We sell drum hardware to schools, rehearsal rooms and beginners.
We need a light hi-hat stand: a floor stand that carries two cymbals face to face and closes them with a foot pedal.

1. Volume is 10,000 a year. This is our cheap line, so cost comes before extra features.
2. It takes cymbals of 330 to 380 mm with a 12.7 mm centre hole. The top one weighs up to 1.3 kg and must rise by itself when the foot lifts.
3. The pull rod is 7 mm with M7 x 1 threads, so that our spare rods and clutches fit.
4. The top cymbal can travel at least 50 mm. Over the full stroke the toe moves no more than 1.25 times as far as the cymbal.
5. Moving the cymbal down 25 mm takes no more than 75 N at the toe.
6. The pedal supports a whole shoe 300 mm long.
7. The lower cymbal's height adjusts over at least 200 mm, with 850 mm above the floor inside the range.
8. Air must not lock between the cymbals as they close.
9. A hard stamp puts 250 N on the ball of the foot. Nothing may bend for good, and the height setting must not slip.
10. It stands without rocking on an uneven stage, with its feet at least 250 mm from the centre. It must not creep away from the player on hard floor or carpet.
11. Legs and pedal fold for carrying without tools.
12. Mass without cymbals is at most 3.3 kg.
13. Use is indoors, with sweaty hands, spilt drinks and damp vans.

We have presses, a tube shop, lathes, welding, polishing, plating, painting and an assembly line. Regular suppliers do castings, forgings, extrusions, plastic and rubber parts, springs, wire, felt, wood, packaging and standard fasteners.

# The design

## What a stamp does to the stand

The hinge pin lies 338 mm in front of the column, and the toe pin 334 mm from the hinge. The ball of the foot presses 253 mm from the hinge. At the top of the stroke, 250 N there pulls the rod with about 235 N (250 x 238 / 254, foot lever over rod lever). With the cymbals shut, this force runs down through the lower cymbal, seat and column. I design the seat and height clamp for 300 N. The leaning link also tips the stand toward the player with 140 N x 146 mm. With about 50 N of weight, each front leg then carries nearly 120 N and the rear one about 50 N.

## Layout choices

| Choice | Taken | Weighed against it | Why the other loses |
|---|---|---|---|
| Pedal to rod | One link, straight up | Rocker lever under the base | Needs another pivot to change a ratio that may stay near 1 |
| Return spring | Round the rod, inside the column | Two springs outside | Two springs and four anchors, open to fingers |
| Legs | One strip and one brace each | Two of each per leg | Adds 0.7 kg, making 3.7 kg against 3.3 |
| Heel spacer | 4 mm wire hairpin, 70 g | Steel plate 60 x 2 x 340 mm, 320 g | Uses most of the mass margin and cannot be squeezed free |
| Frame | One post behind the link | A post on each side | Less bending, but about 0.1 kg more zinc |

## Pulling the rod

The board turns 14.5 degrees, so the toe moves 85 mm and the rod 77 mm. The ratio is 1.09 over the stroke, though 1.31 just as the board leaves its rest. A felt cushion under the frame stops the rise. Without cymbals, a felt pad on the base stops the fall.

The link leans 31 degrees at rest and 7 at the bottom. The lean pulls the rod sideways with up to 140 N. At the end of the rod's thread this gives 140 N x 18.5 mm / 18.9 mm³ = 137 MPa, plus 9 MPa of tension. At rest the guide holds the plain rod at most 34 mm above the pin, where 140 N x 34 mm / 33.7 mm³ = 141 MPa. Lower in the stroke this lever grows, but the side pull falls faster. Mild steel yields at 235 MPa.

The same force pushes the heel toward the frame. The hairpin's two arms take 70 N each; at 348 mm long they buckle at about 210 N (π²EI/L²).

The board is aluminium with two ribs under it. At the ball of the foot, 250 x 253 x 81 / 334 = 15.3 Nm. The ribs alone would carry this at about 60 MPa; A380 yields near 160.

## Lifting the top cymbal

The spring has 1.7 mm wire, 12.5 mm outside diameter and 58 active coils, which gives 1.16 N/mm. Fitted 29 mm short of its free length, it pushes with 34 N. Rod, clutch, pedal and a 1.3 kg cymbal need about 20 N. At 25 mm of stroke the spring gives 63 N, and the toe feels less because it moves further than the rod. At full stroke the spring is 123 mm long; 60 coils close at 102 mm.

A nylon plug guides the rod at the bottom of the column. Higher up, a nylon bushing in the sliding tube and the seat's sleeve guide it. A second bushing seats the spring.

## Frame and folding tripod

Three legs cannot rock while the base hangs clear of the floor. Each is a 15 x 4 mm strip on edge, riveted to a collar that slides on the column; a brace ties its knee to the base. The tips touch the floor 301 mm from the centre. At the knee, 120 N x 151 mm / 144 mm³ = 126 MPa, and the tip's 12 mm sideways step adds about 35 MPa. This load presses the collar down onto the frame, so the lock screw does not carry it.

One thumb screw frees the collar, which slides up 98 mm. A nose on the frame then stops the rear leg with the knees still 24 mm out of line, so they open again.

Left loose, the folded pedal would drop open when carried. A hook-and-loop strap, wound round the column for playing, holds it. The loop round column, board and hairpin takes about 185 mm of its 250 mm; the rest closes it.

The frame's single post is the price of an open front. Side pull and offset load put at most 25 Nm on its root, or 100 MPa in zinc that yields near 220. Its foot bears only 6 mm ahead of the two screws. Without the legs' support it could yield there. Before release the legs' share must be worked out, and the foot thickened if they take too little; a stamp test must then confirm it.

The base's rubber hangs 1 mm above the floor, so the legs carry first. Rubber under the heel grips hard floors. On carpet a spur screws down to 4 mm below floor level.

## Height, tilt and clutch

A 19 mm tube slides in a 22.2 x 1.4 mm tube, whose bore is 19.4 mm. A wing screw squeezes a split nylon bushing onto the inner tube. At 1.5 Nm the M6 screw pushes with 1,250 N (T / 0.2d). Two friction faces at 0.2 then hold 500 N. A collar on the inner tube, set down on the clamp, records the height and backs it up.

A small screw lifts one side of the washer under the lower cymbal by up to 5 degrees, so that air escapes. The clutch holds the top cymbal between felts, and its wing screw grips the rod.

## Materials and processes

| Pieces | Material | Process | What it asks of the shape |
|---|---|---|---|
| Base, frame, height clamp | Zinc | Die-cast, drilled, chromed | Draft, hollow sections, cored pockets |
| Footboard, heel plate | Aluminium A380 | Die-cast, drilled, painted | Thin walls with ribs, flat parting |
| Column tubes, collar ring | Mild steel | Sawn from tube, drilled, chromed | Stock sizes, sliding play |
| Legs, braces, collar segments, memory collar, link | Mild steel | Blanked, formed where needed, chromed | One thickness, holes clear of bends |
| Link bracket | DC01 strip | Blanked, bent, tapped, chromed | Room for the tap in a flat web |
| Pressure plate | Mild steel | Blanked, zinc-plated | Flat |
| Rods | Mild steel | Cut from drawn bar, threaded; upper chromed, lower zinc-plated | Threads at the ends only |
| Clutch stem and nuts, coupling nut | Free-cutting steel | Machined from bar; clutch chromed, coupling zinc-plated | Stock bar, standard threads |
| Hairpin, springs | Spring steel | Bent or coiled | Even bend radii |
| Seat cup, plug, bushings | PA6 | Injection-moulded | Draft, no undercuts |
| Soles, pads, felts | Rubber, felt | Die-cut | Stock thickness |
| Rod cap | Rubber | Moulded | Parting at the rim, round corners |

I buy the rivets, pins, screws, washers, hexagon and weld nuts, the strap and the spur, mostly in standard sizes.

## Order of assembly

1. Screw the frame to the base. Add pad, spur and sole. Drop in the plug and lock the lower tube above it.
2. Weld and chrome the collar, slide it on, and rivet on legs and braces.
3. Load the lower rod with its bushings and spring, and lower it into the column. Add cushion, washer and lock nut from below.
4. Pin board, heel, link and bracket together, and turn the rod into the bracket. Hook in the hairpin, screw it to the heel and glue on the heel sole.
5. Glue one end of the strap to the lower tube and wind it up. Fit the height clamp, drill it together with the tube and pin it.
6. Screw in the upper rod. Add the inner tube with its collar and seat, then the clutch and the cap.

## Check against the brief

| Need | Verdict |
|---|---|
| 10,000 a year, low cost | Processes suit the volume; not costed, so prices for parts and tools are needed before release |
| Cymbals 330 to 380 mm, hole 12.7 mm | Met: sleeve 11.8 mm, clutch stem 12 mm; nothing beside the cymbals limits their width |
| Lifts 1.3 kg | Met: 34 N against about 20 N |
| 7 mm rod, M7 x 1 | Met |
| Stroke 50 mm, ratio 1.25 | Met: 77 mm and 1.09 over the stroke |
| 75 N at 25 mm | Met: under 63 N at the toe |
| 300 mm shoe | Met: pedal 400 mm long |
| 200 mm of height, 850 mm included | Met: 285 mm, from 701 to 986 mm at the felt |
| No air lock | Tilt provided; to be tested |
| 250 N stamp | The frame's foot is to be worked out with the legs' share, then it and the clamp's grip are to be tested; the other stresses worked out lie below yield |
| Three feet, 250 mm out, no rocking | Missed on an uneven stage; the radius is met with 301 mm. The base clears the floor by only 1 mm, so on an uneven stage any higher bump makes it rock. Before release longer legs must raise it, and the spur and the heel's rubber must grow to match, or the link leans further and bends the rod more; how far is to be worked out from the legs' play and tested on such a stage |
| No creep | Not shown: on a hard floor the bare leg tips carry most of the load, so they need rubber; then to be tested there and on carpet |
| Folds without tools | Met: one thumb screw for the legs, a squeeze of the hairpin for the pedal, and a strap round board and column that keeps the pedal from dropping open |
| 3.3 kg | Met: 3.0 kg as drawn; each millimetre on all three legs adds 1.4 g |
| Sweat and damp | Mostly plated or painted outside (the spur's spring is only oiled and must change to stainless wire), greased inside, nothing sealed; to be tested |

Weak spots I accept:
- The spring cannot be adjusted.
- The lowest cymbal setting is high for a player who sits low, and leaves about 0.4 m of bare rod above the clutch.

Two more stay open:
- The leaning link bends the rod on every stroke. The sums above leave out fatigue and the thread's notch; both must be worked out, and the lean reduced if the rod would crack.
- The leg tips have no rubber and can mark a floor. They must get rubber feet.

I do not accept a bare rod end, 1.25 m above the floor, where it can hit a seated player or a child in the eye. A soft rubber cap covers it, 45 mm wide against an eye socket of about 40 mm, with 8 mm of rubber above the steel. It grips 22 mm of the rod and pulls off to change cymbals. Whether it stays on in hard play is to be tested.

The model doesn't have the longer legs yet, nor the spur and heel rubber to match, nor the rubber feet, nor the spur's stainless spring.

design.py (build123d, millimetres) builds the pieces and their assembly, and ends with product, the parts list, where each made piece names the folder of its shop programs. Its other words: bodies: what moves as one, the first standing still; joins: how the copies of a body hold; joints: a tree, each at 0 in the pose drawn; stops: copies that meet at the end of a range; loops: pins that close a linkage; followers: pushed along until they touch; springs: their two ends; order: each copy with the way it comes from, and how far; show: about six seconds of the product at work; bends: pressed aside as the other moves; seat: steadied by a rider; digs: goes into the ground; carries: the load of its use; yearly: how many are made in a year; spec: the ratings, loads, sizes and flows of such a product; turn: leaves its place by turning; tolerances: datums, sizes and fits that matter, by piece. Part 1 of 2:

FILE: design.py
"""Light direct-pull hi-hat stand with three flat legs and a cast footboard."""
from math import acos, atan2, cos, degrees, hypot, radians, sin, sqrt, tan

from build123d import *


# Tubes and rods
LOWER_D, UPPER_D, SEAT_Z = 22.2, 19, 948
LOWER_WALL, LOWER_Z, LOWER_LEN, UPPER_WALL, UPPER_LEN = 1.4, 183, 383, 1, 500
ROD_D, ROD_PITCH, ROD_THREAD, ROD_TOP = 7, 1, 12, 1250  # M7 x 1, as on spare rods and clutches
JOINT_Z, GUIDE_D = 590, 7.4
COUPLING_AF, COUPLING_LEN = 10, 20

# Fasteners
M5_CLEAR, M5_PITCH, M6_CLEAR, M6_NUT_H = 5.5, 0.8, 6.6, 5.2
CLAMP_SCREW_LEN, CLUTCH_SCREW_LEN, KEY_SCREW_LEN, LOCK_SCREW_LEN = 20, 12, 10, 12
WELD_NUT_AF, WELD_NUT_H, WELD_NUT_PILOT = 9, 4, 7
DRIVE_PIN_D, DRIVE_PIN_LEN, DRIVE_PIN_HEAD = 3, 5, 5.2

# Return spring and its seats, all greased
SPRING_D, SPRING_WIRE, SPRING_COILS, SPRING_FREE, SPRING_LEN = 12.5, 1.7, 58, 229, 200
PLUG_D, PLUG_NECK, PLUG_RIM, PLUG_T, HUB_D, HUB_H = 21.8, 10.8, 1.5, 2.4, 13.4, 5
BUSH_D, BUSH_T, BUSH_SKIRT, BUSH_POCKET, GATE_R, GATE_SUNK = 16.4, 2.5, 2.5, 13, 5.5, 0.6
CROSS_PIN_D, CROSS_PIN_LEN, CUSHION_D, CUSHION_HOLE, CUSHION_T = 2.5, 12, 18, 6.8, 4
WASHER_D, WASHER_T, ROD_NUT_AF, ROD_NUT_H = 14, 1.6, 11, 5.5

# Base and frame; the base's sole hangs SETTLE clear of the floor until the legs have taken up their play
DRAFT, SHUT_OFF, WALL, ROUND, DRILL_SLOPE = 1, 3, 3, 0.8, tan(radians(31))
BASE_R, BASE_H, FORK_EAR, FORK_GAP = 27, 20, 3, 3.5
BOSS_Z, SOLE_T, SOLE_INSET, SOLE_CORNER, SOLE_HOLE, SETTLE = 8, 2, 0.5, 3.5, 10, 1
FOOT_W, FOOT_T, FOOT_FRONT, FOOT_SCREWS = 24, 6, 2.5, [(-6, 8.5), (6, 8.5)]
POST_W, POST_FRONT, POST_BACK = 13, 14, 30
SLEEVE_D, SLEEVE_Z, SOCKET_D, SOCKET_DRILL, SOCKET_HOLE = 29, 176, 22.3, 22, 11
SET_SCREW_Z, SET_SCREW_LEN = 196, 10
NOSE, NOSE_R, NOSE_Z = (10, 5), 47, 186
PAD_D, PAD_T, PAD_Y = 28, 6, -12

# Spur
SPUR_AT, SPUR_Z, SPUR_LEN, SPUR_HEAD, SPUR_TRAVEL = (-19.5, 9), 1.5, 35, (14, 6), 5.6
SPUR_SPRING_D, SPUR_WIRE, SPUR_COILS, SPUR_FREE = 7.5, 0.8, 6, 20

# Tripod
LEGS = (90, 210, 330)
COLLAR_Z, COLLAR_H, COLLAR_T, COLLAR_REACH, EAR_R = 219, 22, 2.5, 36, 7
RING_D, RING_WALL = 25.4, 1.4
PIVOT_R, BRACE_R, KNEE, BRACE_LEN = 27, 44, 155, 155
STRIP_W, LEG_T, BRACE_T, TIP_R = 15, 4, 3, 3
JOGGLE_AT, JOGGLE, JOGGLE_ANGLE = 270, 12, 35
RIVET_D, RIVET_HOLE, PLAY = 5, 5.2, 0.5

# Footboard: places run from the hinge pin toward the toe, as (half width, place)
HINGE_Y, HINGE_H, TOE = -338, 10, 334
AXLE_D, AXLE_SEAT, AXLE_RUN, HINGE_PIN_LEN = 5, 4.98, 5.2, 70  # solid pins, pressed into reamed seats and greased
BOARD_T, BOARD_DRAFT = 6, 1.5
RIB_X, RIB_W, RIB_DEPTH, RIB_SPAN = (15, 9.3), 4, 14, (110, 230)
HEEL_HALF, WAIST, BELLY, NECK, TOE_HALF = 36, (29, 88), (53, 166), (19, 253), 12
NOTCH, TOE_SLOT, BRIDGE = (26, 11), (7, 326), 16
WINDOW_OUT, WINDOW_IN = [(26, 102), (45, 166), (24, 235)], [(16, 102), (30, 166), (19, 235)]
TREAD, TREAD_RIBS, ARCH, ARCH_RIBS, TREAD_PITCH, TREAD_RIB_R, TREAD_DEPTH = (27, 63), 14, (31, 60), 7, 8.5, 3, 1.5
PANEL, PANEL_AT, PANEL_DEPTH, HOLLOW = (48, 23), 88, 1, 2.5

# Heel plate, from the hinge pin, and stabiliser
HEEL_BACK, HEEL_FRONT, HEEL_H, HEEL_DRAFT, KNUCKLE_HALF, CHEEK = -60, -8, 16, 2, 25, 5.5
HEEL_FIELD, HEEL_RIBS, HEEL_SHORT_RIB = (62, 42), (-17, -25, -51), -43
STAY_D, STAY_Z, STAY_HALF = 4, 7, 8
STAY_AT, STAY_PLAY, STAY_SPRING, STAY_WASHER, STAY_TAP, STAY_DRILL = -46.5, 0.2, 6, (20, 5.3, 1.2), 7.8, 9
HOOK_Y, HOOK_X, HOOK_HOLE, LUG_X, LUG_END = -36, 20, 4.3, 14.7, 6

# Pull link and its bracket
LINK_LEN, LINK_W, LINK_T, EYE_D, EYE_WRAP = 41.5, 13, 2.5, 5.3, 290
BRACKET_T, BRACKET_GAP, BRACKET_DROP, BRACKET_BEND = 4, 14, 11.5, 2.5

# Height clamp and memory collar
CLAMP_Z, CLAMP_H, CLAMP_D, CLAMP_TURN, WING_TURN = 555, 24, 30, 40, 12
BOSS_W, BOSS_END, NUT_ROOM, CLAMP_SCREW_Z = 17, 26, (16.5, 23, 10.8), 16.5
CLAMP_BORE, CLAMP_PLAY, LIP_D, LIP_T, SLIT, LEAN = 21.6, 0.3, 28, 1.5, (1, 4.6), 0.14
PLATE_R, PLATE_W, PLATE_H, PLATE_T = 10.4, 10, 12, 2
TUBE_PINS, BUSHING_PIN = [(55, 5.5), (135, 5.5)], (90, 20)  # (turn, height)
MEMORY_Z, MEMORY_H, MEMORY_T, MEMORY_GAP, MEMORY_SCREW_R, MEMORY_TURN = 670, 15, 2, 1.5, 19, 10

# Seat, from the tube's end; its sleeve and the clutch's stem pass a 12.7 mm cymbal hole
CUP_D, CUP_UNDER, CUP_FLOOR, CUP_RIM, CUP_FLARE = 61, 3, 6.5, 11, 3
CUP_SPIGOT, CUP_SPIGOT_LEN, CUP_SLEEVE_D, CUP_TOP, CUP_TIP = 16.7, 16, 11.8, 31, 4
CUP_RIBS, CUP_RIB_W = 12, 2
SEAT_PIN_DROP = 11
TILT_R, TILT_TURN, TILT_LEN, TILT_MAX, TILT_NUT_H = 20, 165, 19, 5, 6.2
SEAT_WASHER_D, SEAT_WASHER_T = 50, 1.5
FELT_D, WIDE_FELT_D, FELT_HOLE, FELT_T = 46, 52, 12, 10

# Clutch
STEM_D, STEM_PITCH, STEM_END_D, STEM_END_PITCH, STEM_BORE = 12, 1, 10, 0.75, 7.2
STEM_LEN, HEAD_D, HEAD_H, CLUTCH_TURN = 44, 20, 14, 190
BOTTOM_NUT_D, BOTTOM_NUT_H, EDGE = 28, 14, 0.5
RECESS_D, RECESS = 12.5, 7.5
TOP_NUT_D, TOP_NUT_H, RUN_OUT = 24, 6, 1.5

# Rod cap, wider than an eye socket, and packing strap, drawn as wound round the column for playing
CAP_D, CAP_H, CAP_HEAD, CAP_NECK, CAP_GRIP, CAP_HOLE = 45, 30, 6, 15, 22, 6.8
STRAP_D, STRAP_W, STRAP_Z, STRAP_LEN = 31.2, 20, 420, 250


def corner(near, far, across):
    """The angle between two sides of a triangle."""
    return degrees(acos((near**2 + far**2 - across**2) / (2 * near * far)))


def polar(length, angle):
    return Vector(length * cos(radians(angle)), length * sin(radians(angle)))


BASE_Z, HINGE_Z = SETTLE + SOLE_T, SOLE_T + HINGE_H
BRACE_Z = (BASE_Z + BASE_H) / 2
SPAN = Vector(BRACE_R - PIVOT_R, COLLAR_Z - BRACE_Z)
LEG_ANGLE = degrees(atan2(SPAN.Y, SPAN.X)) - corner(KNEE, SPAN.length, BRACE_LEN)
KNEE_R, KNEE_Z, _ = Vector(PIVOT_R, COLLAR_Z) + polar(KNEE, -LEG_ANGLE)
BRACE_ANGLE = degrees(atan2(KNEE_Z - BRACE_Z, KNEE_R - BRACE_R))
BRACE_SIDE = -(LEG_T + BRACE_T) / 2 - PLAY / 2
LEG_LEN = round((COLLAR_Z - TIP_R - polar(STRIP_W / 2 - TIP_R, LEG_ANGLE).X) / sin(radians(LEG_ANGLE)) + TIP_R, 1)
COLLAR_GRIP, KNEE_GRIP, FORK_GRIP = LEG_T + 2 * COLLAR_T + PLAY, LEG_T + BRACE_T + PLAY, FORK_GAP + 2 * FORK_EAR
SLEEVE_TOP, CLAMP_TOP, LOWER_TOP = COLLAR_Z - COLLAR_H / 2, CLAMP_Z + CLAMP_H, LOWER_Z + LOWER_LEN
BRACKET_Z = SLEEVE_Z - CUSHION_T - WASHER_T - ROD_NUT_H
LINK_Z, ROD_Z = BRACKET_Z - BRACKET_DROP, BRACKET_Z - BRACKET_T - 1
PULL = Vector(-HINGE_Y, LINK_Z - HINGE_Z)
PEDAL_ANGLE = degrees(atan2(PULL.Y, PULL.X)) - corner(TOE, PULL.length, LINK_LEN)
TOE_Y, TOE_Z, _ = Vector(HINGE_Y, HINGE_Z) + polar(TOE, PEDAL_ANGLE)
SOCKET_SEAT = LOWER_Z - BASE_H - PLUG_RIM + (SOCKET_DRILL - PLUG_D) / 2 * DRILL_SLOPE
SPRING_Z, GUIDE_Z = LOWER_Z + HUB_H, JOINT_Z - COUPLING_LEN / 2 - BUSH_T
SPRING_TOP = SPRING_Z + SPRING_LEN
CROSS_PINS = SPRING_TOP + BUSH_T + WASHER_T + CROSS_PIN_D / 2, GUIDE_Z - CROSS_PIN_D / 2
STAY_Y, STAY_SEAT = HINGE_Y + STAY_AT, STAY_Z - SOLE_T - STAY_D / 2
SPUR_SPRING_LEN = SPUR_Z + SPUR_LEN - BASE_H
CLAMP_MOUTH = CLAMP_BORE + 2 * (CLAMP_TOP - LOWER_TOP) * tan(radians(DRAFT))
CLAMP_PINS, BRACKET_HALF = (*TUBE_PINS, BUSHING_PIN), BRACKET_GAP / 2 + BRACKET_T
CLUTCH_Z, STEM_END, CAP_Z = SEAT_Z + CUP_TOP, BOTTOM_NUT_H - RECESS, ROD_TOP - CAP_GRIP
UP, DOWN = (Align.CENTER, Align.CENTER, Align.MIN), (Align.CENTER, Align.CENTER, Align.MAX)


# A formed strip is (thickness, start, heading, moves); a move is a straight or (angle, inside radius).
def strip_path(t, start, heading, moves):
    at, way, path = Vector(start), polar(1, heading), []
    with BuildLine():
        for move in moves:
            path.append(JernArc(at, way, move[1] + t / 2, move[0]) if isinstance(move, tuple) else Line(at, at + way * move))
            at, way = path[-1] @ 1, path[-1] % 1
    return path


def strip(form, width):
    with BuildPart() as formed:
        with BuildSketch():
            trace(strip_path(*form), form[0])
        extrude(amount=width / 2, both=True)
    return formed.part


def collar_form(bore, t, gap, reach, wrap, kink=58):
    """An ear along x, a wrap round the bore, and a second ear that stands wrap degrees further on."""
    side, small, large = (gap + t) / 2, polar(1.5 * t, kink), polar((bore + t) / 2, kink)
    flat = (large.X - side - 1.5 * t + small.X) / sin(radians(kink))
    ear = reach - small.Y - polar(flat, kink).X - large.Y
    return t, (reach, side), 180, [ear, (-kink, t), flat, (wrap + 2 * kink - 180, bore / 2), flat, (-kink, t), ear]


JOGGLE_BENDS = polar(3 * LEG_T, JOGGLE_ANGLE)
JOGGLE_SLANT = (JOGGLE - 3 * LEG_T + JOGGLE_BENDS.X) / sin(radians(JOGGLE_ANGLE))
LEG_FORM = LEG_T, (-STRIP_W / 2, 0), 0, [JOGGLE_AT + STRIP_W / 2, (JOGGLE_ANGLE, LEG_T), JOGGLE_SLANT, (-JOGGLE_ANGLE, LEG_T),
                                         LEG_LEN - JOGGLE_AT - JOGGLE_BENDS.Y - polar(JOGGLE_SLANT, JOGGLE_ANGLE).X]
SEGMENT_FORM = collar_form(RING_D, COLLAR_T, LEG_T + PLAY, COLLAR_REACH, 120, 56)
MEMORY_FORM = collar_form(UPPER_D + 0.08, MEMORY_T, MEMORY_GAP, MEMORY_SCREW_R + MEMORY_H / 2, 360)
LINK_FORM = LINK_T, polar((EYE_D + LINK_T) / 2, -90 - EYE_WRAP), -EYE_WRAP, [(EYE_WRAP, EYE_D / 2), LINK_LEN, (EYE_WRAP, EYE_D / 2)]
BRACKET_EAR = LINK_W / 2 + BRACKET_DROP - BRACKET_T - BRACKET_BEND
BRACKET_FORM = BRACKET_T, (-(BRACKET_GAP + BRACKET_T) / 2, -LINK_W / 2), 90, [
    BRACKET_EAR, (-90, BRACKET_BEND), BRACKET_GAP - 2 * BRACKET_BEND, (-90, BRACKET_BEND), BRACKET_EAR]
STAY_BEND, STAY_ARM, STAY_HOOK = STAY_HALF - STAY_D / 2, HOOK_Y - STAY_Y - STAY_HALF, HOOK_X - 2 * STAY_HALF
STAY_FORM = STAY_D, (HOOK_X, HOOK_Y - STAY_Y), 180, [STAY_HOOK, (90, STAY_BEND), STAY_ARM, (-180, STAY_BEND), STAY_ARM, (90, STAY_BEND), STAY_HOOK]


def ring(outside, bore, height):
    with BuildPart() as piece:
        Cylinder(outside / 2, height, align=UP)
        Hole(bore / 2)
    return piece.part


def turned(*profile):
    """Corners are (r, z), or (r, z, radius) where they are rounded."""
    with BuildPart() as piece:
        with BuildSketch(Plane.XZ) as section:
            Polygon(*[point[:2] for point in profile], align=None)
            for r, z, radius in (point for point in profile if len(point) == 3):
                fillet(section.vertices().sort_by_distance((r, z))[0], radius)
        revolve()
    return piece.part


def radial(turn, r, z):
    """A screw's place, with its head outward."""
    return Rot(Z=turn) * Pos(r, 0, z) * Rot(Y=90)


def pinned(blank, r, *places):
    # holes for grooved pins at the back, at (turn, height)
    with BuildPart() as piece:
        add(blank)
        with Locations(*[radial(turn, r, z) for turn, z in places]):
            Hole(DRIVE_PIN_D / 2, DRIVE_PIN_LEN)
    return piece.part


def make_lower_tube():
    return pinned(ring(LOWER_D, LOWER_D - 2 * LOWER_WALL, LOWER_LEN), LOWER_D / 2, *[(turn, CLAMP_Z + z - LOWER_Z) for turn, z in TUBE_PINS])


def make_upper_tube():
    return pinned(ring(UPPER_D, UPPER_D - 2 * UPPER_WALL, UPPER_LEN), UPPER_D / 2, (-90, UPPER_LEN - SEAT_PIN_DROP))


def rod(length):
    with BuildPart() as piece:
        Cylinder(ROD_D / 2, length, align=UP)
        chamfer(piece.edges().filter_by(GeomType.CIRCLE), EDGE)
    return piece.part


def make_upper_rod():
    return rod(ROD_TOP - JOINT_Z)


def make_lower_rod():
    with BuildPart() as piece:
        add(rod(JOINT_Z - ROD_Z))
        with Locations(*[Plane.YZ.shift_origin((0, 0, z - ROD_Z)) for z in CROSS_PINS]):
            Hole(CROSS_PIN_D / 2)
    return piece.part


def make_coupling_nut():
    with BuildPart() as nut:
        with BuildSketch():
            RegularPolygon(COUPLING_AF / 2, 6, major_radius=False)
        extrude(amount=COUPLING_LEN / 2, both=True)
        with Locations(Plane.XY.offset(COUPLING_LEN / 2), Plane.YX.offset(COUPLING_LEN / 2)):
            CounterSinkHole(ROD_D / 2, ROD_D / 2 + EDGE, counter_sink_angle=90)
    return nut.part


def make_spring():
    return ring(SPRING_D, SPRING_D - 2 * SPRING_WIRE, SPRING_LEN)


def make_spur_spring():
    return ring(SPUR_SPRING_D, SPUR_SPRING_D - 2 * SPUR_WIRE, SPUR_SPRING_LEN)


def make_bottom_plug():
    """Rod guide and spring seat, shut in between the socket's cone and the tube."""
    bottom, cone = SLEEVE_Z - LOWER_Z + EDGE, PLUG_D / 2 - (PLUG_T - PLUG_RIM) / DRILL_SLOPE
    with BuildPart() as plug:
        add(turned((GUIDE_D / 2 + 0.15, bottom), (PLUG_NECK / 2 - 0.1, bottom), (PLUG_NECK / 2, -PLUG_T, ROUND), (cone, -PLUG_T), (PLUG_D / 2, -PLUG_RIM),
                   (PLUG_D / 2, 0), (HUB_D / 2 + 0.1, 0, ROUND), (HUB_D / 2, HUB_H), (GUIDE_D / 2 + EDGE, HUB_H), (GUIDE_D / 2, HUB_H - 1)))
        split(bisect_by=Plane.YZ.offset(PLUG_D / 2 - GATE_SUNK), keep=Keep.BOTTOM)  # a flat for the gate's scar
    return plug.part


def make_spring_bushing():
    """It slides in the upper tube. One cups the spring; a second, under the coupling nut, guides the rod's middle."""
    rim = BUSH_D / 2
    with BuildPart() as bushing:
        add(turned((GUIDE_D / 2, 0), (BUSH_POCKET / 2, 0), (BUSH_POCKET / 2 + 0.1, -BUSH_SKIRT), (rim - EDGE, -BUSH_SKIRT), (rim, 0),
                   (rim - 1, BUSH_T), (GUIDE_D / 2, BUSH_T)))
        with BuildSketch(Plane.XY.offset(BUSH_T)):  # a dimple keeps the gate's scar off the washer
            with Locations((GATE_R, 0)):
                Circle(1.2)
        extrude(amount=-GATE_SUNK, taper=20, mode=Mode.SUBTRACT)
    return bushing.part


def frame_casting():
    """Sleeve, channel post and foot; z = 0 is the base's top."""
    under, top, slope = SLEEVE_Z - BASE_H, SLEEVE_TOP - BASE_H, tan(radians(SHUT_OFF))
    front, back, root, floor = Plane.XZ.offset(-POST_FRONT), Plane.XZ.offset(-POST_BACK), SOCKET_D / 2 - 1, POST_FRONT + 2
    with BuildPart() as frame:
        with BuildSketch(Plane.XZ.offset(-root)):
            Rectangle(POST_W, top - 2, align=UP[1:])
        extrude(amount=root - POST_BACK, taper=1.5)
        with Locations((0, 0, under - 1)):
            Cylinder(SLEEVE_D / 2, top - under + 1, align=UP)
        with BuildSketch(Plane.YZ):
            Polygon((-POST_BACK, 0), (POST_FRONT, 0), (POST_FRONT, under - slope * POST_FRONT), (-POST_BACK, under + slope * POST_BACK), align=None)
        extrude(amount=SLEEVE_D, both=True, mode=Mode.SUBTRACT)
        for depth in (POST_FRONT - FOOT_FRONT, POST_FRONT - POST_BACK):
            with BuildSketch(front):
                RectangleRounded(FOOT_W, 2 * FOOT_T, 1)
            extrude(amount=depth, taper=DRAFT / 2)
        split(bisect_by=Plane.XY)
        with BuildSketch(back):  # the channel
            with Locations((0, FOOT_T + 1)):
                RectangleRounded(POST_W - 5.5, top - FOOT_T - 6, 2, align=UP[1:])
        extrude(amount=POST_BACK - floor, taper=2, mode=Mode.SUBTRACT)
        fillet(frame.edges().filter_by(lambda edge: abs(edge.center().Y - floor) < 0.01 and abs(edge.center().X) < 4), ROUND)
        with BuildSketch(Plane.XZ.offset(-floor)):  # boss for the set screw
            with Locations((0, SET_SCREW_Z - BASE_H)):
                Circle(5)
        extrude(amount=floor - LOWER_D / 2 - SET_SCREW_LEN, taper=2)
        with BuildSketch(Plane.XZ.offset(1 - floor)):  # the rear leg folds onto this nose, short of its knee's dead centre
            with Locations((0, NOSE_Z - BASE_H)):
                RectangleRounded(*NOSE, 1.5)
        extrude(amount=floor - 1 - NOSE_R, taper=1.5)
    return frame.part


def make_frame():
    with BuildPart() as frame:
        add(frame_casting())
        add(turned((0, SLEEVE_Z - BASE_H - 1), (SOCKET_HOLE / 2, SLEEVE_Z - BASE_H - 1),
                   (SOCKET_HOLE / 2, SOCKET_SEAT - (SOCKET_DRILL - SOCKET_HOLE) / 2 * DRILL_SLOPE), (SOCKET_DRILL / 2, SOCKET_SEAT),
                   (SOCKET_D / 2, SOCKET_SEAT), (SOCKET_D / 2, SLEEVE_TOP), (0, SLEEVE_TOP)), mode=Mode.SUBTRACT)
        with BuildSketch(Plane.XZ):
            with Locations((0, SET_SCREW_Z - BASE_H)):
                Circle(3)
        extrude(amount=-POST_BACK, mode=Mode.SUBTRACT)
        with Locations(*FOOT_SCREWS):
            Hole(M5_CLEAR / 2, FOOT_T + 1)
    return frame.part

def base_casting():
    """A hollow drum with a fork for each brace and two lugs for the stabiliser's hooks; z = 0 is the floor."""
    height = BASE_H - BASE_Z
    with BuildSketch() as drum:
        Circle(BASE_R)
        Rectangle(FOOT_W + 2, POST_BACK + 2, align=UP[1:])
        fillet(drum.vertices(), 4)
    with BuildPart() as fork:
        with BuildSketch():
            with Locations((BASE_R - WALL - 1, BRACE_SIDE)), GridLocations(0, FORK_GAP + FORK_EAR, 1, 2):
                Rectangle(BRACE_R, FORK_EAR, align=(Align.MIN, Align.CENTER))
        extrude(amount=height / 2, both=True, taper=DRAFT)
        with BuildSketch(Plane.XZ):
            SlotCenterToCenter(2 * BRACE_R, height)
        extrude(amount=BASE_R, both=True, mode=Mode.INTERSECT)
    with BuildPart() as base:
        with BuildSketch(Plane.XY.offset(BRACE_Z)):
            add(drum.sketch)
        extrude(amount=height / 2, both=True, taper=DRAFT)
        for leg in LEGS:
            add(Pos(Z=BRACE_Z) * Rot(Z=leg) * fork.part)
        with BuildSketch(Plane.XY.offset(BRACE_Z)):
            with Locations((0, HOOK_Y - LUG_END)), GridLocations(LUG_X + HOOK_X, 0, 2, 1):
                RectangleRounded(HOOK_X - LUG_X, BASE_R + 1, 2, align=UP[1:])
        extrude(amount=-height / 2, taper=DRAFT)
        with BuildSketch(Plane.XY.offset(BASE_Z)):
            offset(drum.sketch, -WALL)
        extrude(amount=height - WALL, taper=1.5, mode=Mode.SUBTRACT)
        with BuildSketch(Plane.XY.offset(BASE_H - WALL)):
            with Locations(*FOOT_SCREWS, SPUR_AT):
                Circle(5)
        extrude(amount=BOSS_Z + WALL - BASE_H, taper=1.5)
        fillet(base.faces().filter_by(Plane.XY).filter_by_position(Axis.Z, BASE_H - WALL - 0.1, BASE_H - WALL + 0.1).edges(), ROUND)
    return base.part


def make_base():
    with BuildPart() as base:
        add(base_casting())
        with Locations(*FOOT_SCREWS, SPUR_AT):
            Hole(2.5)
        with PolarLocations(BRACE_R, 3, LEGS[0]), Locations(Pos(Z=BRACE_Z) * Rot(X=90)):
            Hole(RIVET_HOLE / 2, 12)
        with Locations(Plane.YZ), Locations((HOOK_Y, STAY_Z)):
            Hole(HOOK_HOLE / 2)
    return base.part


def make_base_sole():
    with BuildPart() as sole:
        Cylinder(BASE_R - SOLE_INSET, SOLE_T, align=UP)
        with Locations(SPUR_AT):
            Hole(M5_CLEAR / 2)
    return sole.part


def make_base_pad():
    with BuildPart() as pad:
        Cylinder(PAD_D / 2, PAD_T, align=UP)
    return pad.part


def make_leg():
    with BuildPart() as leg:
        add(strip(LEG_FORM, STRIP_W))
        fillet(leg.edges().filter_by(Axis.Y).group_by(Axis.X)[-1], TIP_R)
        fillet(leg.edges().filter_by(Axis.Y).group_by(Axis.X)[0], EAR_R)
        with Locations(Plane.XZ), Locations((0, 0), (KNEE, 0)):
            Hole(RIVET_HOLE / 2)
    return leg.part


def make_brace():
    with BuildPart() as brace:
        with BuildSketch(Plane.XZ):
            with Locations((BRACE_LEN / 2, 0)):
                RectangleRounded(BRACE_LEN + STRIP_W, STRIP_W, EAR_R)
            with Locations((0, 0), (BRACE_LEN, 0)):
                Circle(RIVET_HOLE / 2, mode=Mode.SUBTRACT)
        extrude(amount=BRACE_T / 2, both=True)
    return brace.part


def eared(form, width, wrap, hole_r, hole_d):
    """A collar strip with both ears rounded and punched."""
    with BuildPart() as band:
        add(strip(form, width))
        for turn in {0, wrap % 360}:
            along = Axis((0, 0, 0), polar(1, turn))
            fillet(band.edges().filter_by(Axis((0, 0, 0), polar(1, turn + 90))).group_by(along)[-1], EAR_R)
            with Locations(Rot(Z=turn) * Pos(hole_r) * Rot(X=90)):
                Hole(hole_d / 2, 6)
    return band.part


def make_collar_segment():
    return eared(SEGMENT_FORM, COLLAR_H, 120, PIVOT_R, RIVET_HOLE)


def lock_drilled(blank):
    # for the lock screw and its nut's pilot
    with BuildPart() as piece:
        add(blank)
        with Locations(radial(60, RING_D / 2, 0)):
            Hole(WELD_NUT_PILOT / 2, 5)
    return piece.part


def make_lock_segment():
    return lock_drilled(make_collar_segment())


def make_collar_ring():
    """The three segments are welded round it; it takes the lock screw's thrust as a hoop."""
    return lock_drilled(Pos(Z=-COLLAR_H / 2) * ring(RING_D, RING_D - 2 * RING_WALL, COLLAR_H))


def make_memory_collar():
    """A key screw across its slit draws it shut on the tube."""
    with BuildPart() as collar:
        add(eared(MEMORY_FORM, MEMORY_H, 360, MEMORY_SCREW_R, M5_CLEAR))
        with BuildSketch(Plane.XZ):  # the far ear takes the weld nut's pilot
            with Locations((MEMORY_SCREW_R, 0)):
                Circle(WELD_NUT_PILOT / 2)
        extrude(amount=-MEMORY_H, mode=Mode.SUBTRACT)
    return collar.part


def mirrored(*points):
    """An outline from its right half."""
    return [*points, *[(-x, y) for x, y in points[::-1]]]


def footboard_casting():
    """Origin on the hinge pin, y toward the toe; the parting is z = 0."""
    back, tip, middle, arch = -BOARD_T - 1, TOE + BOARD_T + 1, BELLY[1], NOTCH[1] + 2
    with BuildSketch() as plan:
        with BuildLine():
            Polyline((0, NOTCH[1]), NOTCH, (NOTCH[0], back), (HEEL_HALF, back), WAIST)
            belly = Line((BELLY[0], middle - BRIDGE / 2), (BELLY[0], middle + BRIDGE / 2))
            TangentArc(belly @ 0, WAIST, tangent=(0, -1))
            TangentArc(belly @ 1, NECK, tangent=(0, 1))
            Polyline(NECK, (TOE_HALF, tip), (TOE_SLOT[0], tip), TOE_SLOT, (0, TOE_SLOT[1]))
            mirror(about=Plane.YZ)
        make_face()
        fillet(plan.vertices().filter_by(lambda v: round(v.Y) in (WAIST[1], NECK[1])), 15)
    with BuildSketch(Plane.XY.offset(BOARD_T)) as windows:
        with BuildLine():
            ThreePointArc(*WINDOW_OUT)
            Line(WINDOW_OUT[2], WINDOW_IN[2])
            ThreePointArc(*WINDOW_IN[::-1])
            Line(WINDOW_IN[0], WINDOW_OUT[0])
        make_face()
        with Locations((0, middle)):
            Rectangle(3 * BELLY[0], BRIDGE, mode=Mode.SUBTRACT)
        fillet(windows.vertices(), 2)
    with BuildPart() as board:
        extrude(plan.sketch, BOARD_T, taper=BOARD_DRAFT)
        fillet(board.edges().group_by(Axis.Z)[-1].filter_by(lambda edge: edge.length > 1 and NOTCH[1] + 1 < edge.center().Y < TOE_SLOT[1] - 1), 1.5)
        window = extrude(windows.sketch, -BOARD_T, taper=BOARD_DRAFT, mode=Mode.SUBTRACT)
        mirror(window, Plane.YZ, mode=Mode.SUBTRACT)
        with BuildSketch():  # the lower halves of the four ears
            add(plan.sketch)
            with Locations((0, NOTCH[1] - 1)):
                Rectangle(3 * BELLY[0], TOE_SLOT[1] - NOTCH[1] - WALL, align=UP[1:], mode=Mode.SUBTRACT)
        extrude(amount=-BOARD_T - 2, taper=BOARD_DRAFT)
        with BuildSketch():  # hollow underside
            Polygon(*mirrored((HEEL_HALF - 5, NOTCH[1] + WALL), (WAIST[0] - 3.5, WAIST[1] + 8)), align=None)
            Polygon(*mirrored((NECK[0] - 2, NECK[1] - 14), (RIB_X[1] - 0.5, TOE_SLOT[1] - WALL - 1)), align=None)
            with Locations((0, middle + 2)):
                Ellipse(TREAD[0] - 1, TREAD[1] + 3)
        extrude(amount=HOLLOW, mode=Mode.SUBTRACT)
        with BuildSketch(Plane.XY.offset(HOLLOW)):  # two ribs, which straddle the stabiliser
            with BuildLine():
                Line((RIB_X[0], NOTCH[1] + 1), (RIB_X[1], TOE_SLOT[1] - 1))
            trace(line_width=RIB_W)
            mirror(about=Plane.YZ)
        extrude(amount=-HOLLOW - RIB_DEPTH, taper=BOARD_DRAFT)
        with BuildSketch(Plane.YZ):
            SlotCenterPoint((TOE / 2, 0), (0, 0), 2 * BOARD_T)
            Polygon((0, -BOARD_T), (RIB_SPAN[0], -RIB_DEPTH), (RIB_SPAN[1], -RIB_DEPTH), (TOE, -BOARD_T), align=None)
        extrude(amount=BELLY[0] + 1, both=True, mode=Mode.INTERSECT)
        with BuildPart(mode=Mode.SUBTRACT):  # two sunk treads, with round ribs across them
            with BuildSketch(Plane.XY.offset(BOARD_T)):
                with Locations((0, arch)):
                    Ellipse(*ARCH)
                    Rectangle(3 * ARCH[0], 2 * ARCH[1], align=DOWN[1:], mode=Mode.SUBTRACT)
                with Locations((0, middle)):
                    Ellipse(*TREAD)
            extrude(amount=-TREAD_DEPTH)
            with BuildSketch(Plane.YZ):
                for centre, count in ((arch + ARCH[1] / 2, ARCH_RIBS), (middle, TREAD_RIBS)):
                    with Locations((centre, BOARD_T - TREAD_RIB_R - 0.1)), GridLocations(TREAD_PITCH, 0, count, 1):
                        Circle(TREAD_RIB_R)
            extrude(amount=HEEL_HALF, both=True, mode=Mode.SUBTRACT)
        with BuildSketch(Plane.XY.offset(BOARD_T)):
            with Locations((0, PANEL_AT)):
                RectangleRounded(*PANEL, 9)
        extrude(amount=-PANEL_DEPTH, taper=20, mode=Mode.SUBTRACT)
    return board.part


def make_footboard():
    with BuildPart() as board:
        add(footboard_casting())
        with Locations(Plane.YZ):
            Hole(AXLE_RUN / 2)
            with Locations((TOE, 0)):
                Hole(AXLE_SEAT / 2)
    return board.part


def heel_casting():
    """Origin on its underside, below the hinge pin."""
    nose, field = BOARD_T + 1, (HEEL_BACK + HEEL_FRONT) / 2
    with BuildPart() as heel:
        with BuildSketch():
            with Locations((0, field)):
                RectangleRounded(2 * HEEL_HALF, HEEL_FRONT - HEEL_BACK, 4)
        extrude(amount=HEEL_H, taper=HEEL_DRAFT)
        fillet(heel.edges().group_by(Axis.Z)[-1], 2.5)
        with BuildSketch():
            with Locations((0, nose)):
                Rectangle(2 * KNUCKLE_HALF + 1, 2 * nose + 5, align=DOWN[1:])
        extrude(amount=HEEL_H, taper=HEEL_DRAFT)
        fillet(heel.edges().filter_by(Axis.X).group_by(Axis.Z)[-1].sort_by(Axis.Y)[-1], BOARD_T)
        with BuildSketch() as hollow:
            with Locations((0, field)):
                Rectangle(2 * (HEEL_HALF - WALL), HEEL_FRONT - HEEL_BACK - 2 * WALL)
            with Locations((0, nose - WALL - 0.5)):
                Rectangle(2 * (KNUCKLE_HALF - CHEEK), -2 * HEEL_FRONT + 4, align=DOWN[1:])
            fillet(hollow.vertices(), 2)
        extrude(amount=HEEL_H - WALL - 0.5, taper=HEEL_DRAFT + 1, mode=Mode.SUBTRACT)
        with BuildSketch(Plane.XY.offset(STAY_SEAT + STAY_D)):  # the stabiliser's bend lies under these ribs, between boss and back wall
            with Locations((0, STAY_AT)):
                Rectangle(2 * HEEL_HALF - WALL, WALL - 0.5)
                Rectangle(WALL - 0.5, STAY_AT - HEEL_BACK - WALL / 2, align=DOWN[1:])
        extrude(amount=HEEL_H - WALL - STAY_SEAT - STAY_D, taper=-HEEL_DRAFT)
        with BuildSketch(Plane.XY.offset(STAY_SEAT + STAY_PLAY)):
            with Locations((0, STAY_AT)):
                Circle(STAY_BEND - STAY_PLAY)
        extrude(amount=HEEL_H - WALL - STAY_SEAT, taper=-HEEL_DRAFT)
        fillet(heel.faces().filter_by(Plane.XY).filter_by_position(Axis.Z, HEEL_H - WALL - 1, HEEL_H - WALL).edges(), ROUND)
        with BuildSketch():
            with Locations((0, nose)):
                Rectangle(2 * STAY_HALF + STAY_D + 2, 12)
        extrude(amount=STAY_SEAT + STAY_D + STAY_PLAY, taper=HEEL_DRAFT + 1, mode=Mode.SUBTRACT)
        with BuildSketch(Plane.XY.offset(HEEL_H)):
            with Locations((0, field)):
                RectangleRounded(*HEEL_FIELD, 2)
            with Locations(*[(0, y) for y in HEEL_RIBS]):
                SlotOverall(HEEL_FIELD[0] - 4, WALL, mode=Mode.SUBTRACT)
            with Locations((0, HEEL_SHORT_RIB)), GridLocations(HEEL_FIELD[0] - 14, 0, 2, 1):
                SlotOverall(10, WALL, mode=Mode.SUBTRACT)
        extrude(amount=-PANEL_DEPTH, mode=Mode.SUBTRACT)
    return heel.part


def make_heel_plate():
    with BuildPart() as heel:
        add(heel_casting())
        with Locations(Plane.YZ), Locations((0, HINGE_H)):
            Hole(AXLE_SEAT / 2)
        m4 = turned((0, 0), (2, 0), (2, STAY_TAP), (1.65, STAY_TAP), (1.65, STAY_DRILL), (0, STAY_DRILL + 1.65 * DRILL_SLOPE))
        add(Pos(0, STAY_AT, STAY_SEAT + STAY_PLAY) * m4, mode=Mode.SUBTRACT)
    return heel.part


HEEL_SOLE = mirrored((HEEL_HALF - SOLE_INSET, HEEL_BACK + SOLE_INSET), (HEEL_HALF - SOLE_INSET, HEEL_FRONT - SOLE_INSET),
                     (KNUCKLE_HALF, HEEL_FRONT - SOLE_INSET), (KNUCKLE_HALF, BOARD_T))


def make_heel_sole():
    with BuildPart() as sole:
        with BuildSketch() as outline:
            Polygon(*HEEL_SOLE, align=None)
            fillet(outline.vertices(), SOLE_CORNER)
            with Locations((0, STAY_AT)):
                Circle(SOLE_HOLE / 2, mode=Mode.SUBTRACT)
        extrude(amount=SOLE_T)
    return sole.part


def make_stabiliser():
    """A hairpin of spring wire, origin in its bend. Its hooks spring out into the base's lugs; a squeeze frees them."""
    with BuildPart() as stay:
        path = Wire(strip_path(*STAY_FORM))
        with BuildSketch(Plane(path @ 0, z_dir=path % 0)):
            Circle(STAY_D / 2)
        sweep(path=path)
    return stay.part


def make_pull_link():
    return strip(LINK_FORM, LINK_W)


def make_link_bracket():
    """Origin on the link pin; tapped M7 for the rod, and locked by the rod nut."""
    with BuildPart() as bracket:
        add(strip(BRACKET_FORM, LINK_W))
        fillet(bracket.edges().filter_by(Axis.X).group_by(Axis.Y)[0], LINK_W / 2 - EDGE)
        with Locations(Plane.YZ):
            Hole(AXLE_SEAT / 2)
        with Locations(Plane.XZ):
            Hole(ROD_D / 2)
    return bracket.part


def make_cushion():
    return ring(CUSHION_D, CUSHION_HOLE, CUSHION_T)


def clamp_casting():
    with BuildPart() as clamp:
        with BuildSketch() as plan:
            Circle(CLAMP_D / 2)
            Rectangle(BOSS_END, BOSS_W, align=(Align.MIN, Align.CENTER))
            fillet(plan.vertices().filter_by(lambda v: v.X > 0), 2)
        extrude(amount=CLAMP_H, taper=DRAFT / 2)
        with BuildSketch():  # pocket for the steel nut
            with Locations(((NUT_ROOM[0] + NUT_ROOM[1]) / 2, 0)):
                RectangleRounded(NUT_ROOM[1] - NUT_ROOM[0], NUT_ROOM[2], 0.5)
        extrude(amount=CLAMP_H - 1.5, taper=DRAFT, mode=Mode.SUBTRACT)
        fillet(clamp.faces().filter_by(Plane.XY).sort_by(Axis.Z)[1].edges(), 0.3)
        with BuildSketch(Plane.XY.offset(CLAMP_H)):  # pocket for the pressure plate
            with Locations((PLATE_R + PLATE_T + 0.7, 0)):
                RectangleRounded(2 * PLATE_T + 1, PLATE_W + 1, 0.5, align=(Align.MAX, Align.CENTER))
        extrude(amount=LOWER_TOP - CLAMP_TOP, taper=DRAFT, mode=Mode.SUBTRACT)
    return clamp.part


def clamp_bore():
    # the bushing's play lies on the screw's side: loose, it opens and the tube slides; tight, the tubes stand in line
    ledge = LOWER_TOP - CLAMP_Z
    return Pos(X=CLAMP_PLAY / 2) * turned((0, ledge), (CLAMP_BORE / 2, ledge), (CLAMP_MOUTH / 2, CLAMP_H), (0, CLAMP_H))


def make_height_clamp():
    """Its socket slips over the lower tube, down to a ledge; two pins, drilled through both, hold it there."""
    with BuildPart() as clamp:
        add(clamp_casting() - clamp_bore())
        Cylinder(SOCKET_D / 2, LOWER_TOP - CLAMP_Z, align=UP, mode=Mode.SUBTRACT)
        with BuildSketch(Plane.YZ):
            with Locations((0, CLAMP_SCREW_Z)):
                Circle(M6_CLEAR / 2)
        extrude(amount=BOSS_END, mode=Mode.SUBTRACT)
    return pinned(clamp.part, CLAMP_D / 2, *CLAMP_PINS)


def make_pressure_plate():
    """It spreads the wing screw's force over the bushing's flat."""
    with BuildPart() as plate:
        with BuildSketch(Plane.XZ):
            RectangleRounded(PLATE_H, PLATE_W, 1, align=(Align.MIN, Align.CENTER))
        extrude(amount=PLATE_T / 2, both=True)
    return plate.part


def make_clamp_bushing():
    """Split sleeve with a flat for the pressure plate; z = 0 is the underside of its lip."""
    foot = LOWER_TOP - CLAMP_TOP
    with BuildPart() as bushing:
        add(turned((UPPER_D / 2, foot), ((CLAMP_BORE - CLAMP_PLAY) / 2, foot), ((CLAMP_MOUTH - CLAMP_PLAY) / 2, 0),
                   (LIP_D / 2, 0), (LIP_D / 2, LIP_T), (UPPER_D / 2 + LEAN, LIP_T)))
        with BuildSketch(Plane.XZ):
            Polygon(*mirrored((SLIT[0] / 2, foot), (SLIT[1] / 2, LIP_T)), align=None)
        extrude(amount=-LIP_D, mode=Mode.SUBTRACT)
        with Locations((PLATE_R, 0)):
            Box(PLATE_T, PLATE_W, -foot, align=(Align.MIN, Align.CENTER, Align.MAX), mode=Mode.SUBTRACT)
    return bushing.part


def cup_moulding():
    rim, hollow, floor = CUP_D / 2, CUP_SPIGOT / 2 - 2, CUP_FLOOR - TILT_NUT_H
    with BuildPart() as cup:
        add(turned((hollow + 0.3, -CUP_SPIGOT_LEN), (CUP_SPIGOT / 2 - 0.15, -CUP_SPIGOT_LEN), (CUP_SPIGOT / 2, 0),
                   (UPPER_D / 2, 0), (UPPER_D / 2 + 0.1, CUP_UNDER, ROUND), (rim - CUP_FLARE, CUP_UNDER), (rim, CUP_RIM - 1.2), (rim, CUP_RIM),
                   (rim - 2.3, CUP_RIM), (rim - CUP_FLARE - 1.2, CUP_FLOOR, ROUND), (CUP_SLEEVE_D / 2, CUP_FLOOR, EDGE),
                   (CUP_SLEEVE_D / 2 - 0.2, CUP_TOP - CUP_TIP), (GUIDE_D / 2 + 1, CUP_TOP), (GUIDE_D / 2, CUP_TOP), (GUIDE_D / 2 + 0.3, CUP_UNDER),
                   (hollow, CUP_UNDER, ROUND)))
        with BuildSketch(*[Plane.XZ.rotated((0, 0, 360 * n / CUP_RIBS)) for n in range(CUP_RIBS)]):  # ribs under the dish
            Polygon((UPPER_D / 2 - 1, 0), (UPPER_D / 2 + 3, 0), (rim - CUP_FLARE - 1, CUP_UNDER), (UPPER_D / 2 - 1, CUP_UNDER), align=None)
        extrude(amount=CUP_RIB_W / 2, both=True)
        with BuildSketch(Plane.XY.offset(CUP_UNDER)):
            with Locations((TILT_R, 0)):
                Circle(6.5)
        extrude(amount=floor - 2 - CUP_UNDER, taper=DRAFT)
        with BuildSketch(Plane.XY.offset(floor)):  # seat of the M5 lock nut: its flats take the torque, its floor the load
            with Locations((TILT_R, 0)):
                RegularPolygon(3.96, 6, major_radius=False)
        extrude(amount=TILT_NUT_H, mode=Mode.SUBTRACT)
        with Locations((TILT_R, 0)):
            Hole(M5_CLEAR / 2)
    return cup.part


def make_seat_cup():
    return pinned(cup_moulding(), CUP_SPIGOT / 2, (-90, -SEAT_PIN_DROP))


def make_dark_felt():
    return ring(FELT_D, FELT_HOLE, FELT_T)


def make_white_felt():
    return ring(WIDE_FELT_D, FELT_HOLE, FELT_T)


def make_clutch_stem():
    with BuildPart() as stem:
        for d, height in ((STEM_END_D, STEM_END), (STEM_D, STEM_LEN - STEM_END), (HEAD_D, HEAD_H)):
            with Locations((0, 0, stem.part.bounding_box().max.Z if stem.part else 0)):
                Cylinder(d / 2, height, align=UP)
        rims = stem.edges().filter_by(GeomType.CIRCLE).group_by(Axis.Z)
        chamfer(rims[0] + rims[-1], EDGE)
        Hole(STEM_BORE / 2)
        with BuildSketch(Plane.YZ):
            with Locations((0, STEM_LEN + HEAD_H / 2)):
                Circle(3)
        extrude(amount=HEAD_D, mode=Mode.SUBTRACT)
    return stem.part

def knurled_nut(outside, thread, height):
    # the knurl is rolled on but not drawn
    with BuildPart() as nut:
        Cylinder(outside / 2, height, align=UP)
        chamfer(nut.edges().filter_by(GeomType.CIRCLE), EDGE)
        Hole(thread / 2)
    return nut.part

def make_bottom_nut():
    """Its counterbore clears the thread's run-out, so that it stops on the stem's shoulder; its recess takes the seat's sleeve."""
    with BuildPart() as nut:
        add(knurled_nut(BOTTOM_NUT_D, STEM_END_D, BOTTOM_NUT_H))
        with Locations((0, 0, BOTTOM_NUT_H)):
            Hole(STEM_END_D / 2 + 0.25, RUN_OUT)
        Hole(RECESS_D / 2, RECESS)
    return nut.part


def make_top_nut():
    """One sets the felts' squeeze; the second is jammed against it."""
    return knurled_nut(TOP_NUT_D, STEM_D, TOP_NUT_H)


def make_rod_cap():
    """Soft rubber, pushed onto the rod's top end; it pulls off to change cymbals."""
    head = CAP_H - CAP_HEAD
    return turned((CAP_HOLE / 2, 0), (CAP_NECK / 2, 0), (CAP_NECK / 2, head, 2), (CAP_D / 2, head, 2.5), (CAP_D / 2, CAP_H, 2.5),
                  (0, CAP_H), (0, CAP_GRIP), (CAP_HOLE / 2, CAP_GRIP))


# Bought parts; the grooves of pins, the chamfers of nuts and the lock nut's nylon ring are left off
def make_rivet(grip):
    """Semi-tubular, as set: only its hollow end is rolled over, so the shank keeps its play."""
    shank, bore, end = RIVET_D / 2, 0.35 * RIVET_D, -grip - 1
    return turned((0, 1.5), (2.5, 1.5, 4), (4.5, 0.4), (4.5, 0), (shank, 0), (shank, -grip), (3.75, -grip), (3.75, end, 0.9), (bore, end, 0.9),
                  (bore, 0.7 - grip), (0, 1.5 - grip))


def make_button_screw(d, length):
    with BuildPart() as screw:
        Cylinder(0.95 * d, 0.55 * d, align=UP)
        fillet(screw.edges().sort_by(Axis.Z)[-1], 0.45 * d)
        Cylinder(d / 2, length, align=DOWN)
        with BuildSketch(Plane.XY.offset(0.55 * d)):
            RegularPolygon(0.3 * d, 6, major_radius=False)
        extrude(amount=-0.35 * d, mode=Mode.SUBTRACT)
    return screw.part


def make_set_screw():
    with BuildPart() as screw:
        Cylinder(3, SET_SCREW_LEN, align=DOWN)
        with BuildSketch():
            RegularPolygon(1.5, 6, major_radius=False)
        extrude(amount=-3.5, mode=Mode.SUBTRACT)
    return screw.part


def make_nut(d, af, height):
    with BuildPart() as nut:
        with BuildSketch():
            RegularPolygon(af / 2, 6, major_radius=False)
            Circle(d / 2, mode=Mode.SUBTRACT)
        extrude(amount=height)
    return nut.part


def make_weld_nut():
    with BuildPart() as nut:
        add(make_nut(5, WELD_NUT_AF, WELD_NUT_H))
        add(Pos(Z=-0.7) * ring(WELD_NUT_PILOT - 0.1, 5, 0.7))
    return nut.part


def make_spring_pin(d, length):
    with BuildPart() as pin:
        Cylinder(d / 2, length)
        chamfer(pin.edges().filter_by(GeomType.CIRCLE), 0.1 * d)
        Hole(0.3 * d)
        with Locations((0, -d / 2)):
            Box(0.12 * d, d, length, mode=Mode.SUBTRACT)
    return pin.part


def make_axle(length):
    with BuildPart() as pin:
        Cylinder(AXLE_D / 2, length, align=UP)
        chamfer(pin.edges().filter_by(GeomType.CIRCLE), EDGE)
    return pin.part


def make_spur():
    """M5 with a knurled head; its point is at z = 0."""
    head, top = SPUR_HEAD[0] / 2, SPUR_LEN + SPUR_HEAD[1]
    return turned((0, 0), (0.2, 0), (2.5, 4), (2.5, SPUR_LEN), (head, SPUR_LEN, EDGE), (head, top, EDGE), (0, top))


def make_drive_pin():
    with BuildPart() as pin:
        Cylinder(DRIVE_PIN_HEAD / 2, 1.8, align=UP)
        fillet(pin.edges().sort_by(Axis.Z)[-1], 1.5)
        Cylinder(DRIVE_PIN_D / 2, DRIVE_PIN_LEN, align=DOWN)
    return pin.part


def make_wing_screw(length):
    with BuildPart() as screw:
        Cone(6.5, 5.5, 8, align=UP)
        with BuildSketch(Plane.XZ):
            with Locations((11, 11.5)):
                Circle(5.5)
            with Locations((2.75, 4.4)):
                Rectangle(2.75, 5.6)
            make_hull()
        extrude(amount=1.5, both=True)
        mirror(about=Plane.YZ)
        Cylinder(3, length, align=DOWN)
        chamfer(screw.edges().group_by(Axis.Z)[0], 0.6)
    return screw.part


def make_key_screw(length):
    """M5, with the 5.5 mm square of a drum key."""
    with BuildPart() as screw:
        with BuildSketch():
            RectangleRounded(5.5, 5.5, 0.5)
        extrude(amount=8)
        Cylinder(4.5, 1.5, align=UP)
        Cylinder(2.5, length, align=DOWN)
        chamfer(screw.edges().group_by(Axis.Z)[0], 0.5)
    return screw.part


def make_thumb_screw(length):
    """M5 thumb screw with a flat oval head; its tip is at z = 0."""
    with BuildPart() as screw:
        with BuildSketch(Plane.XZ):
            with Locations((0, -length - 5.5)):
                Ellipse(7.5, 6)
        extrude(amount=1.25, both=True)
        Cylinder(2.5, length + 1, align=DOWN)
        chamfer(screw.edges().group_by(Axis.Z)[-1], 0.8)
    return screw.part


def rivets(r, side, z):
    return [Rot(Z=leg) * Pos(r, side, z) * Rot(X=90) for leg in LEGS]


LOCK_TURN, TILT_AT, FELT_Z = LEGS[0] + 60, polar(TILT_R, TILT_TURN), CLUTCH_Z + STEM_END
STAY_WASHER_Z = STAY_Z - STAY_D / 2 - STAY_WASHER[2]
CLAMP_SCREW_R = PLATE_R + PLATE_T + CLAMP_SCREW_LEN
CLAMP_NUT_R = NUT_ROOM[1] - (CLAMP_SCREW_Z + 5) * tan(radians(DRAFT)) - M6_NUT_H
MEMORY_SCREW = Rot(Z=MEMORY_TURN) * Pos(MEMORY_SCREW_R, 0, MEMORY_Z) * Rot(X=90)

if __name__ == "__main__":
    segment, leg, brace, dark_felt, top_nut = make_collar_segment(), make_leg(), make_brace(), make_dark_felt(), make_top_nut()
    washer, bushing, across = ring(WASHER_D, GUIDE_D, WASHER_T), make_spring_bushing(), Rot(Y=90)
    assembly = Compound(children=[
        Location() * make_base(),  # Base-1
        Pos(Z=SETTLE) * make_base_sole(),  # Base sole-1
        Pos(*SPUR_AT, SPUR_Z) * make_spur(),  # Spur-1
        Pos(*SPUR_AT, BASE_H) * make_spur_spring(),  # Spur spring-1
        Pos(0, PAD_Y, BASE_H) * make_base_pad(),  # Base pad-1
        Pos(Z=BASE_H) * make_frame(),  # Frame-1
        *[Pos(x, y, BASE_H + FOOT_T - 0.03) * make_button_screw(5, 16) for x, y in FOOT_SCREWS],  # Frame screw
        Pos(Z=LOWER_Z) * make_bottom_plug(),  # Bottom plug-1
        Rot(Z=CLAMP_TURN) * Pos(Z=LOWER_Z) * make_lower_tube(),  # Lower tube-1
        radial(90, LOWER_D / 2 + SET_SCREW_LEN, SET_SCREW_Z) * make_set_screw(),  # Set screw-1
        Rot(Z=LEGS[0]) * Pos(Z=COLLAR_Z) * make_lock_segment(),  # Lock segment-1
        *[Rot(Z=turn) * Pos(Z=COLLAR_Z) * segment for turn in LEGS[1:]],  # Collar segment
        Rot(Z=LEGS[0]) * Pos(Z=COLLAR_Z) * make_collar_ring(),  # Collar ring-1
        radial(LOCK_TURN, RING_D / 2 + COLLAR_T, COLLAR_Z) * make_weld_nut(),  # Weld nut-1
        radial(LOCK_TURN, LOWER_D / 2, COLLAR_Z) * Rot(Y=180) * Rot(Z=90) * make_thumb_screw(LOCK_SCREW_LEN - 1),  # Lock screw-1
        *[Rot(Z=turn) * Pos(PIVOT_R, 0, COLLAR_Z) * Rot(Y=LEG_ANGLE) * leg for turn in LEGS],  # Leg
        *[Rot(Z=turn) * Pos(BRACE_R, BRACE_SIDE, BRACE_Z) * Rot(Y=-BRACE_ANGLE) * brace for turn in LEGS],  # Brace
        *[place * make_rivet(COLLAR_GRIP) for place in rivets(PIVOT_R, -COLLAR_GRIP / 2, COLLAR_Z)],  # Collar rivet
        *[place * make_rivet(KNEE_GRIP) for place in rivets(KNEE_R, BRACE_SIDE - BRACE_T / 2, KNEE_Z)],  # Knee rivet
        *[place * make_rivet(FORK_GRIP) for place in rivets(BRACE_R, BRACE_SIDE - FORK_GRIP / 2, BRACE_Z)],  # Base rivet
        Pos(0, HINGE_Y, SOLE_T) * make_heel_plate(),  # Heel plate-1
        Pos(Y=HINGE_Y) * make_heel_sole(),  # Heel sole-1
        Pos(0, HINGE_Y, HINGE_Z) * Rot(X=PEDAL_ANGLE) * make_footboard(),  # Footboard-1
        Pos(-HINGE_PIN_LEN / 2, HINGE_Y, HINGE_Z) * across * make_axle(HINGE_PIN_LEN),  # Hinge pin-1
        Pos(0, STAY_Y, STAY_Z) * make_stabiliser(),  # Stabiliser-1
        Pos(0, STAY_Y, STAY_WASHER_Z) * ring(*STAY_WASHER),  # Stabiliser washer-1
        Pos(0, STAY_Y, STAY_WASHER_Z) * Rot(X=180) * make_button_screw(4, 8),  # Stabiliser screw-1
        Plane((0, TOE_Y, TOE_Z), (0, -TOE_Y, LINK_Z - TOE_Z), (1, 0, 0)).location * make_pull_link(),  # Pull link-1
        Pos(-TOE_HALF, TOE_Y, TOE_Z) * across * make_axle(2 * TOE_HALF),  # Toe pin-1
        Pos(-BRACKET_HALF, 0, LINK_Z) * across * make_axle(2 * BRACKET_HALF),  # Link pin-1
        Pos(Z=LINK_Z) * Rot(X=90) * make_link_bracket(),  # Link bracket-1
        Pos(Z=BRACKET_Z) * make_nut(ROD_D, ROD_NUT_AF, ROD_NUT_H),  # Rod nut-1
        *[Pos(Z=z) * washer for z in (BRACKET_Z + ROD_NUT_H, SPRING_TOP + BUSH_T)],  # Rod washer
        Pos(Z=SLEEVE_Z - CUSHION_T) * make_cushion(),  # Cushion-1
        Pos(Z=ROD_Z) * make_lower_rod(),  # Lower rod-1
        Pos(Z=SPRING_Z) * make_spring(),  # Spring-1
        *[Pos(Z=z) * bushing for z in (SPRING_TOP, GUIDE_Z)],  # Spring bushing
        *[Pos(Z=z) * across * make_spring_pin(CROSS_PIN_D, CROSS_PIN_LEN) for z in CROSS_PINS],  # Cross pin
        Pos(Z=JOINT_Z) * make_coupling_nut(),  # Coupling nut-1
        Pos(Z=JOINT_Z) * make_upper_rod(),  # Upper rod-1
        Rot(Z=CLAMP_TURN) * Pos(Z=CLAMP_Z) * make_height_clamp(),  # Height clamp-1
        Rot(Z=CLAMP_TURN) * Pos(Z=CLAMP_TOP) * make_clamp_bushing(),  # Clamp bushing-1
        Rot(Z=CLAMP_TURN + 90) * Pos(0, -PLATE_R - PLATE_T / 2, LOWER_TOP) * Rot(Y=-90) * make_pressure_plate(),  # Pressure plate-1
        *[radial(CLAMP_TURN + turn, CLAMP_D / 2 - z * tan(radians(DRAFT / 2)), CLAMP_Z + z) * make_drive_pin() for turn, z in CLAMP_PINS],  # Clamp pin
        radial(CLAMP_TURN, CLAMP_NUT_R, CLAMP_Z + CLAMP_SCREW_Z) * make_nut(6, 10, M6_NUT_H),  # Clamp nut-1
        radial(CLAMP_TURN, CLAMP_SCREW_R, CLAMP_Z + CLAMP_SCREW_Z) * Rot(Z=90 + WING_TURN) * make_wing_screw(CLAMP_SCREW_LEN),  # Clamp screw-1
        Rot(Z=TILT_TURN) * Pos(Z=SEAT_Z - UPPER_LEN) * make_upper_tube(),  # Upper tube-1
        Rot(Z=MEMORY_TURN) * Pos(Z=MEMORY_Z) * make_memory_collar(),  # Memory collar-1
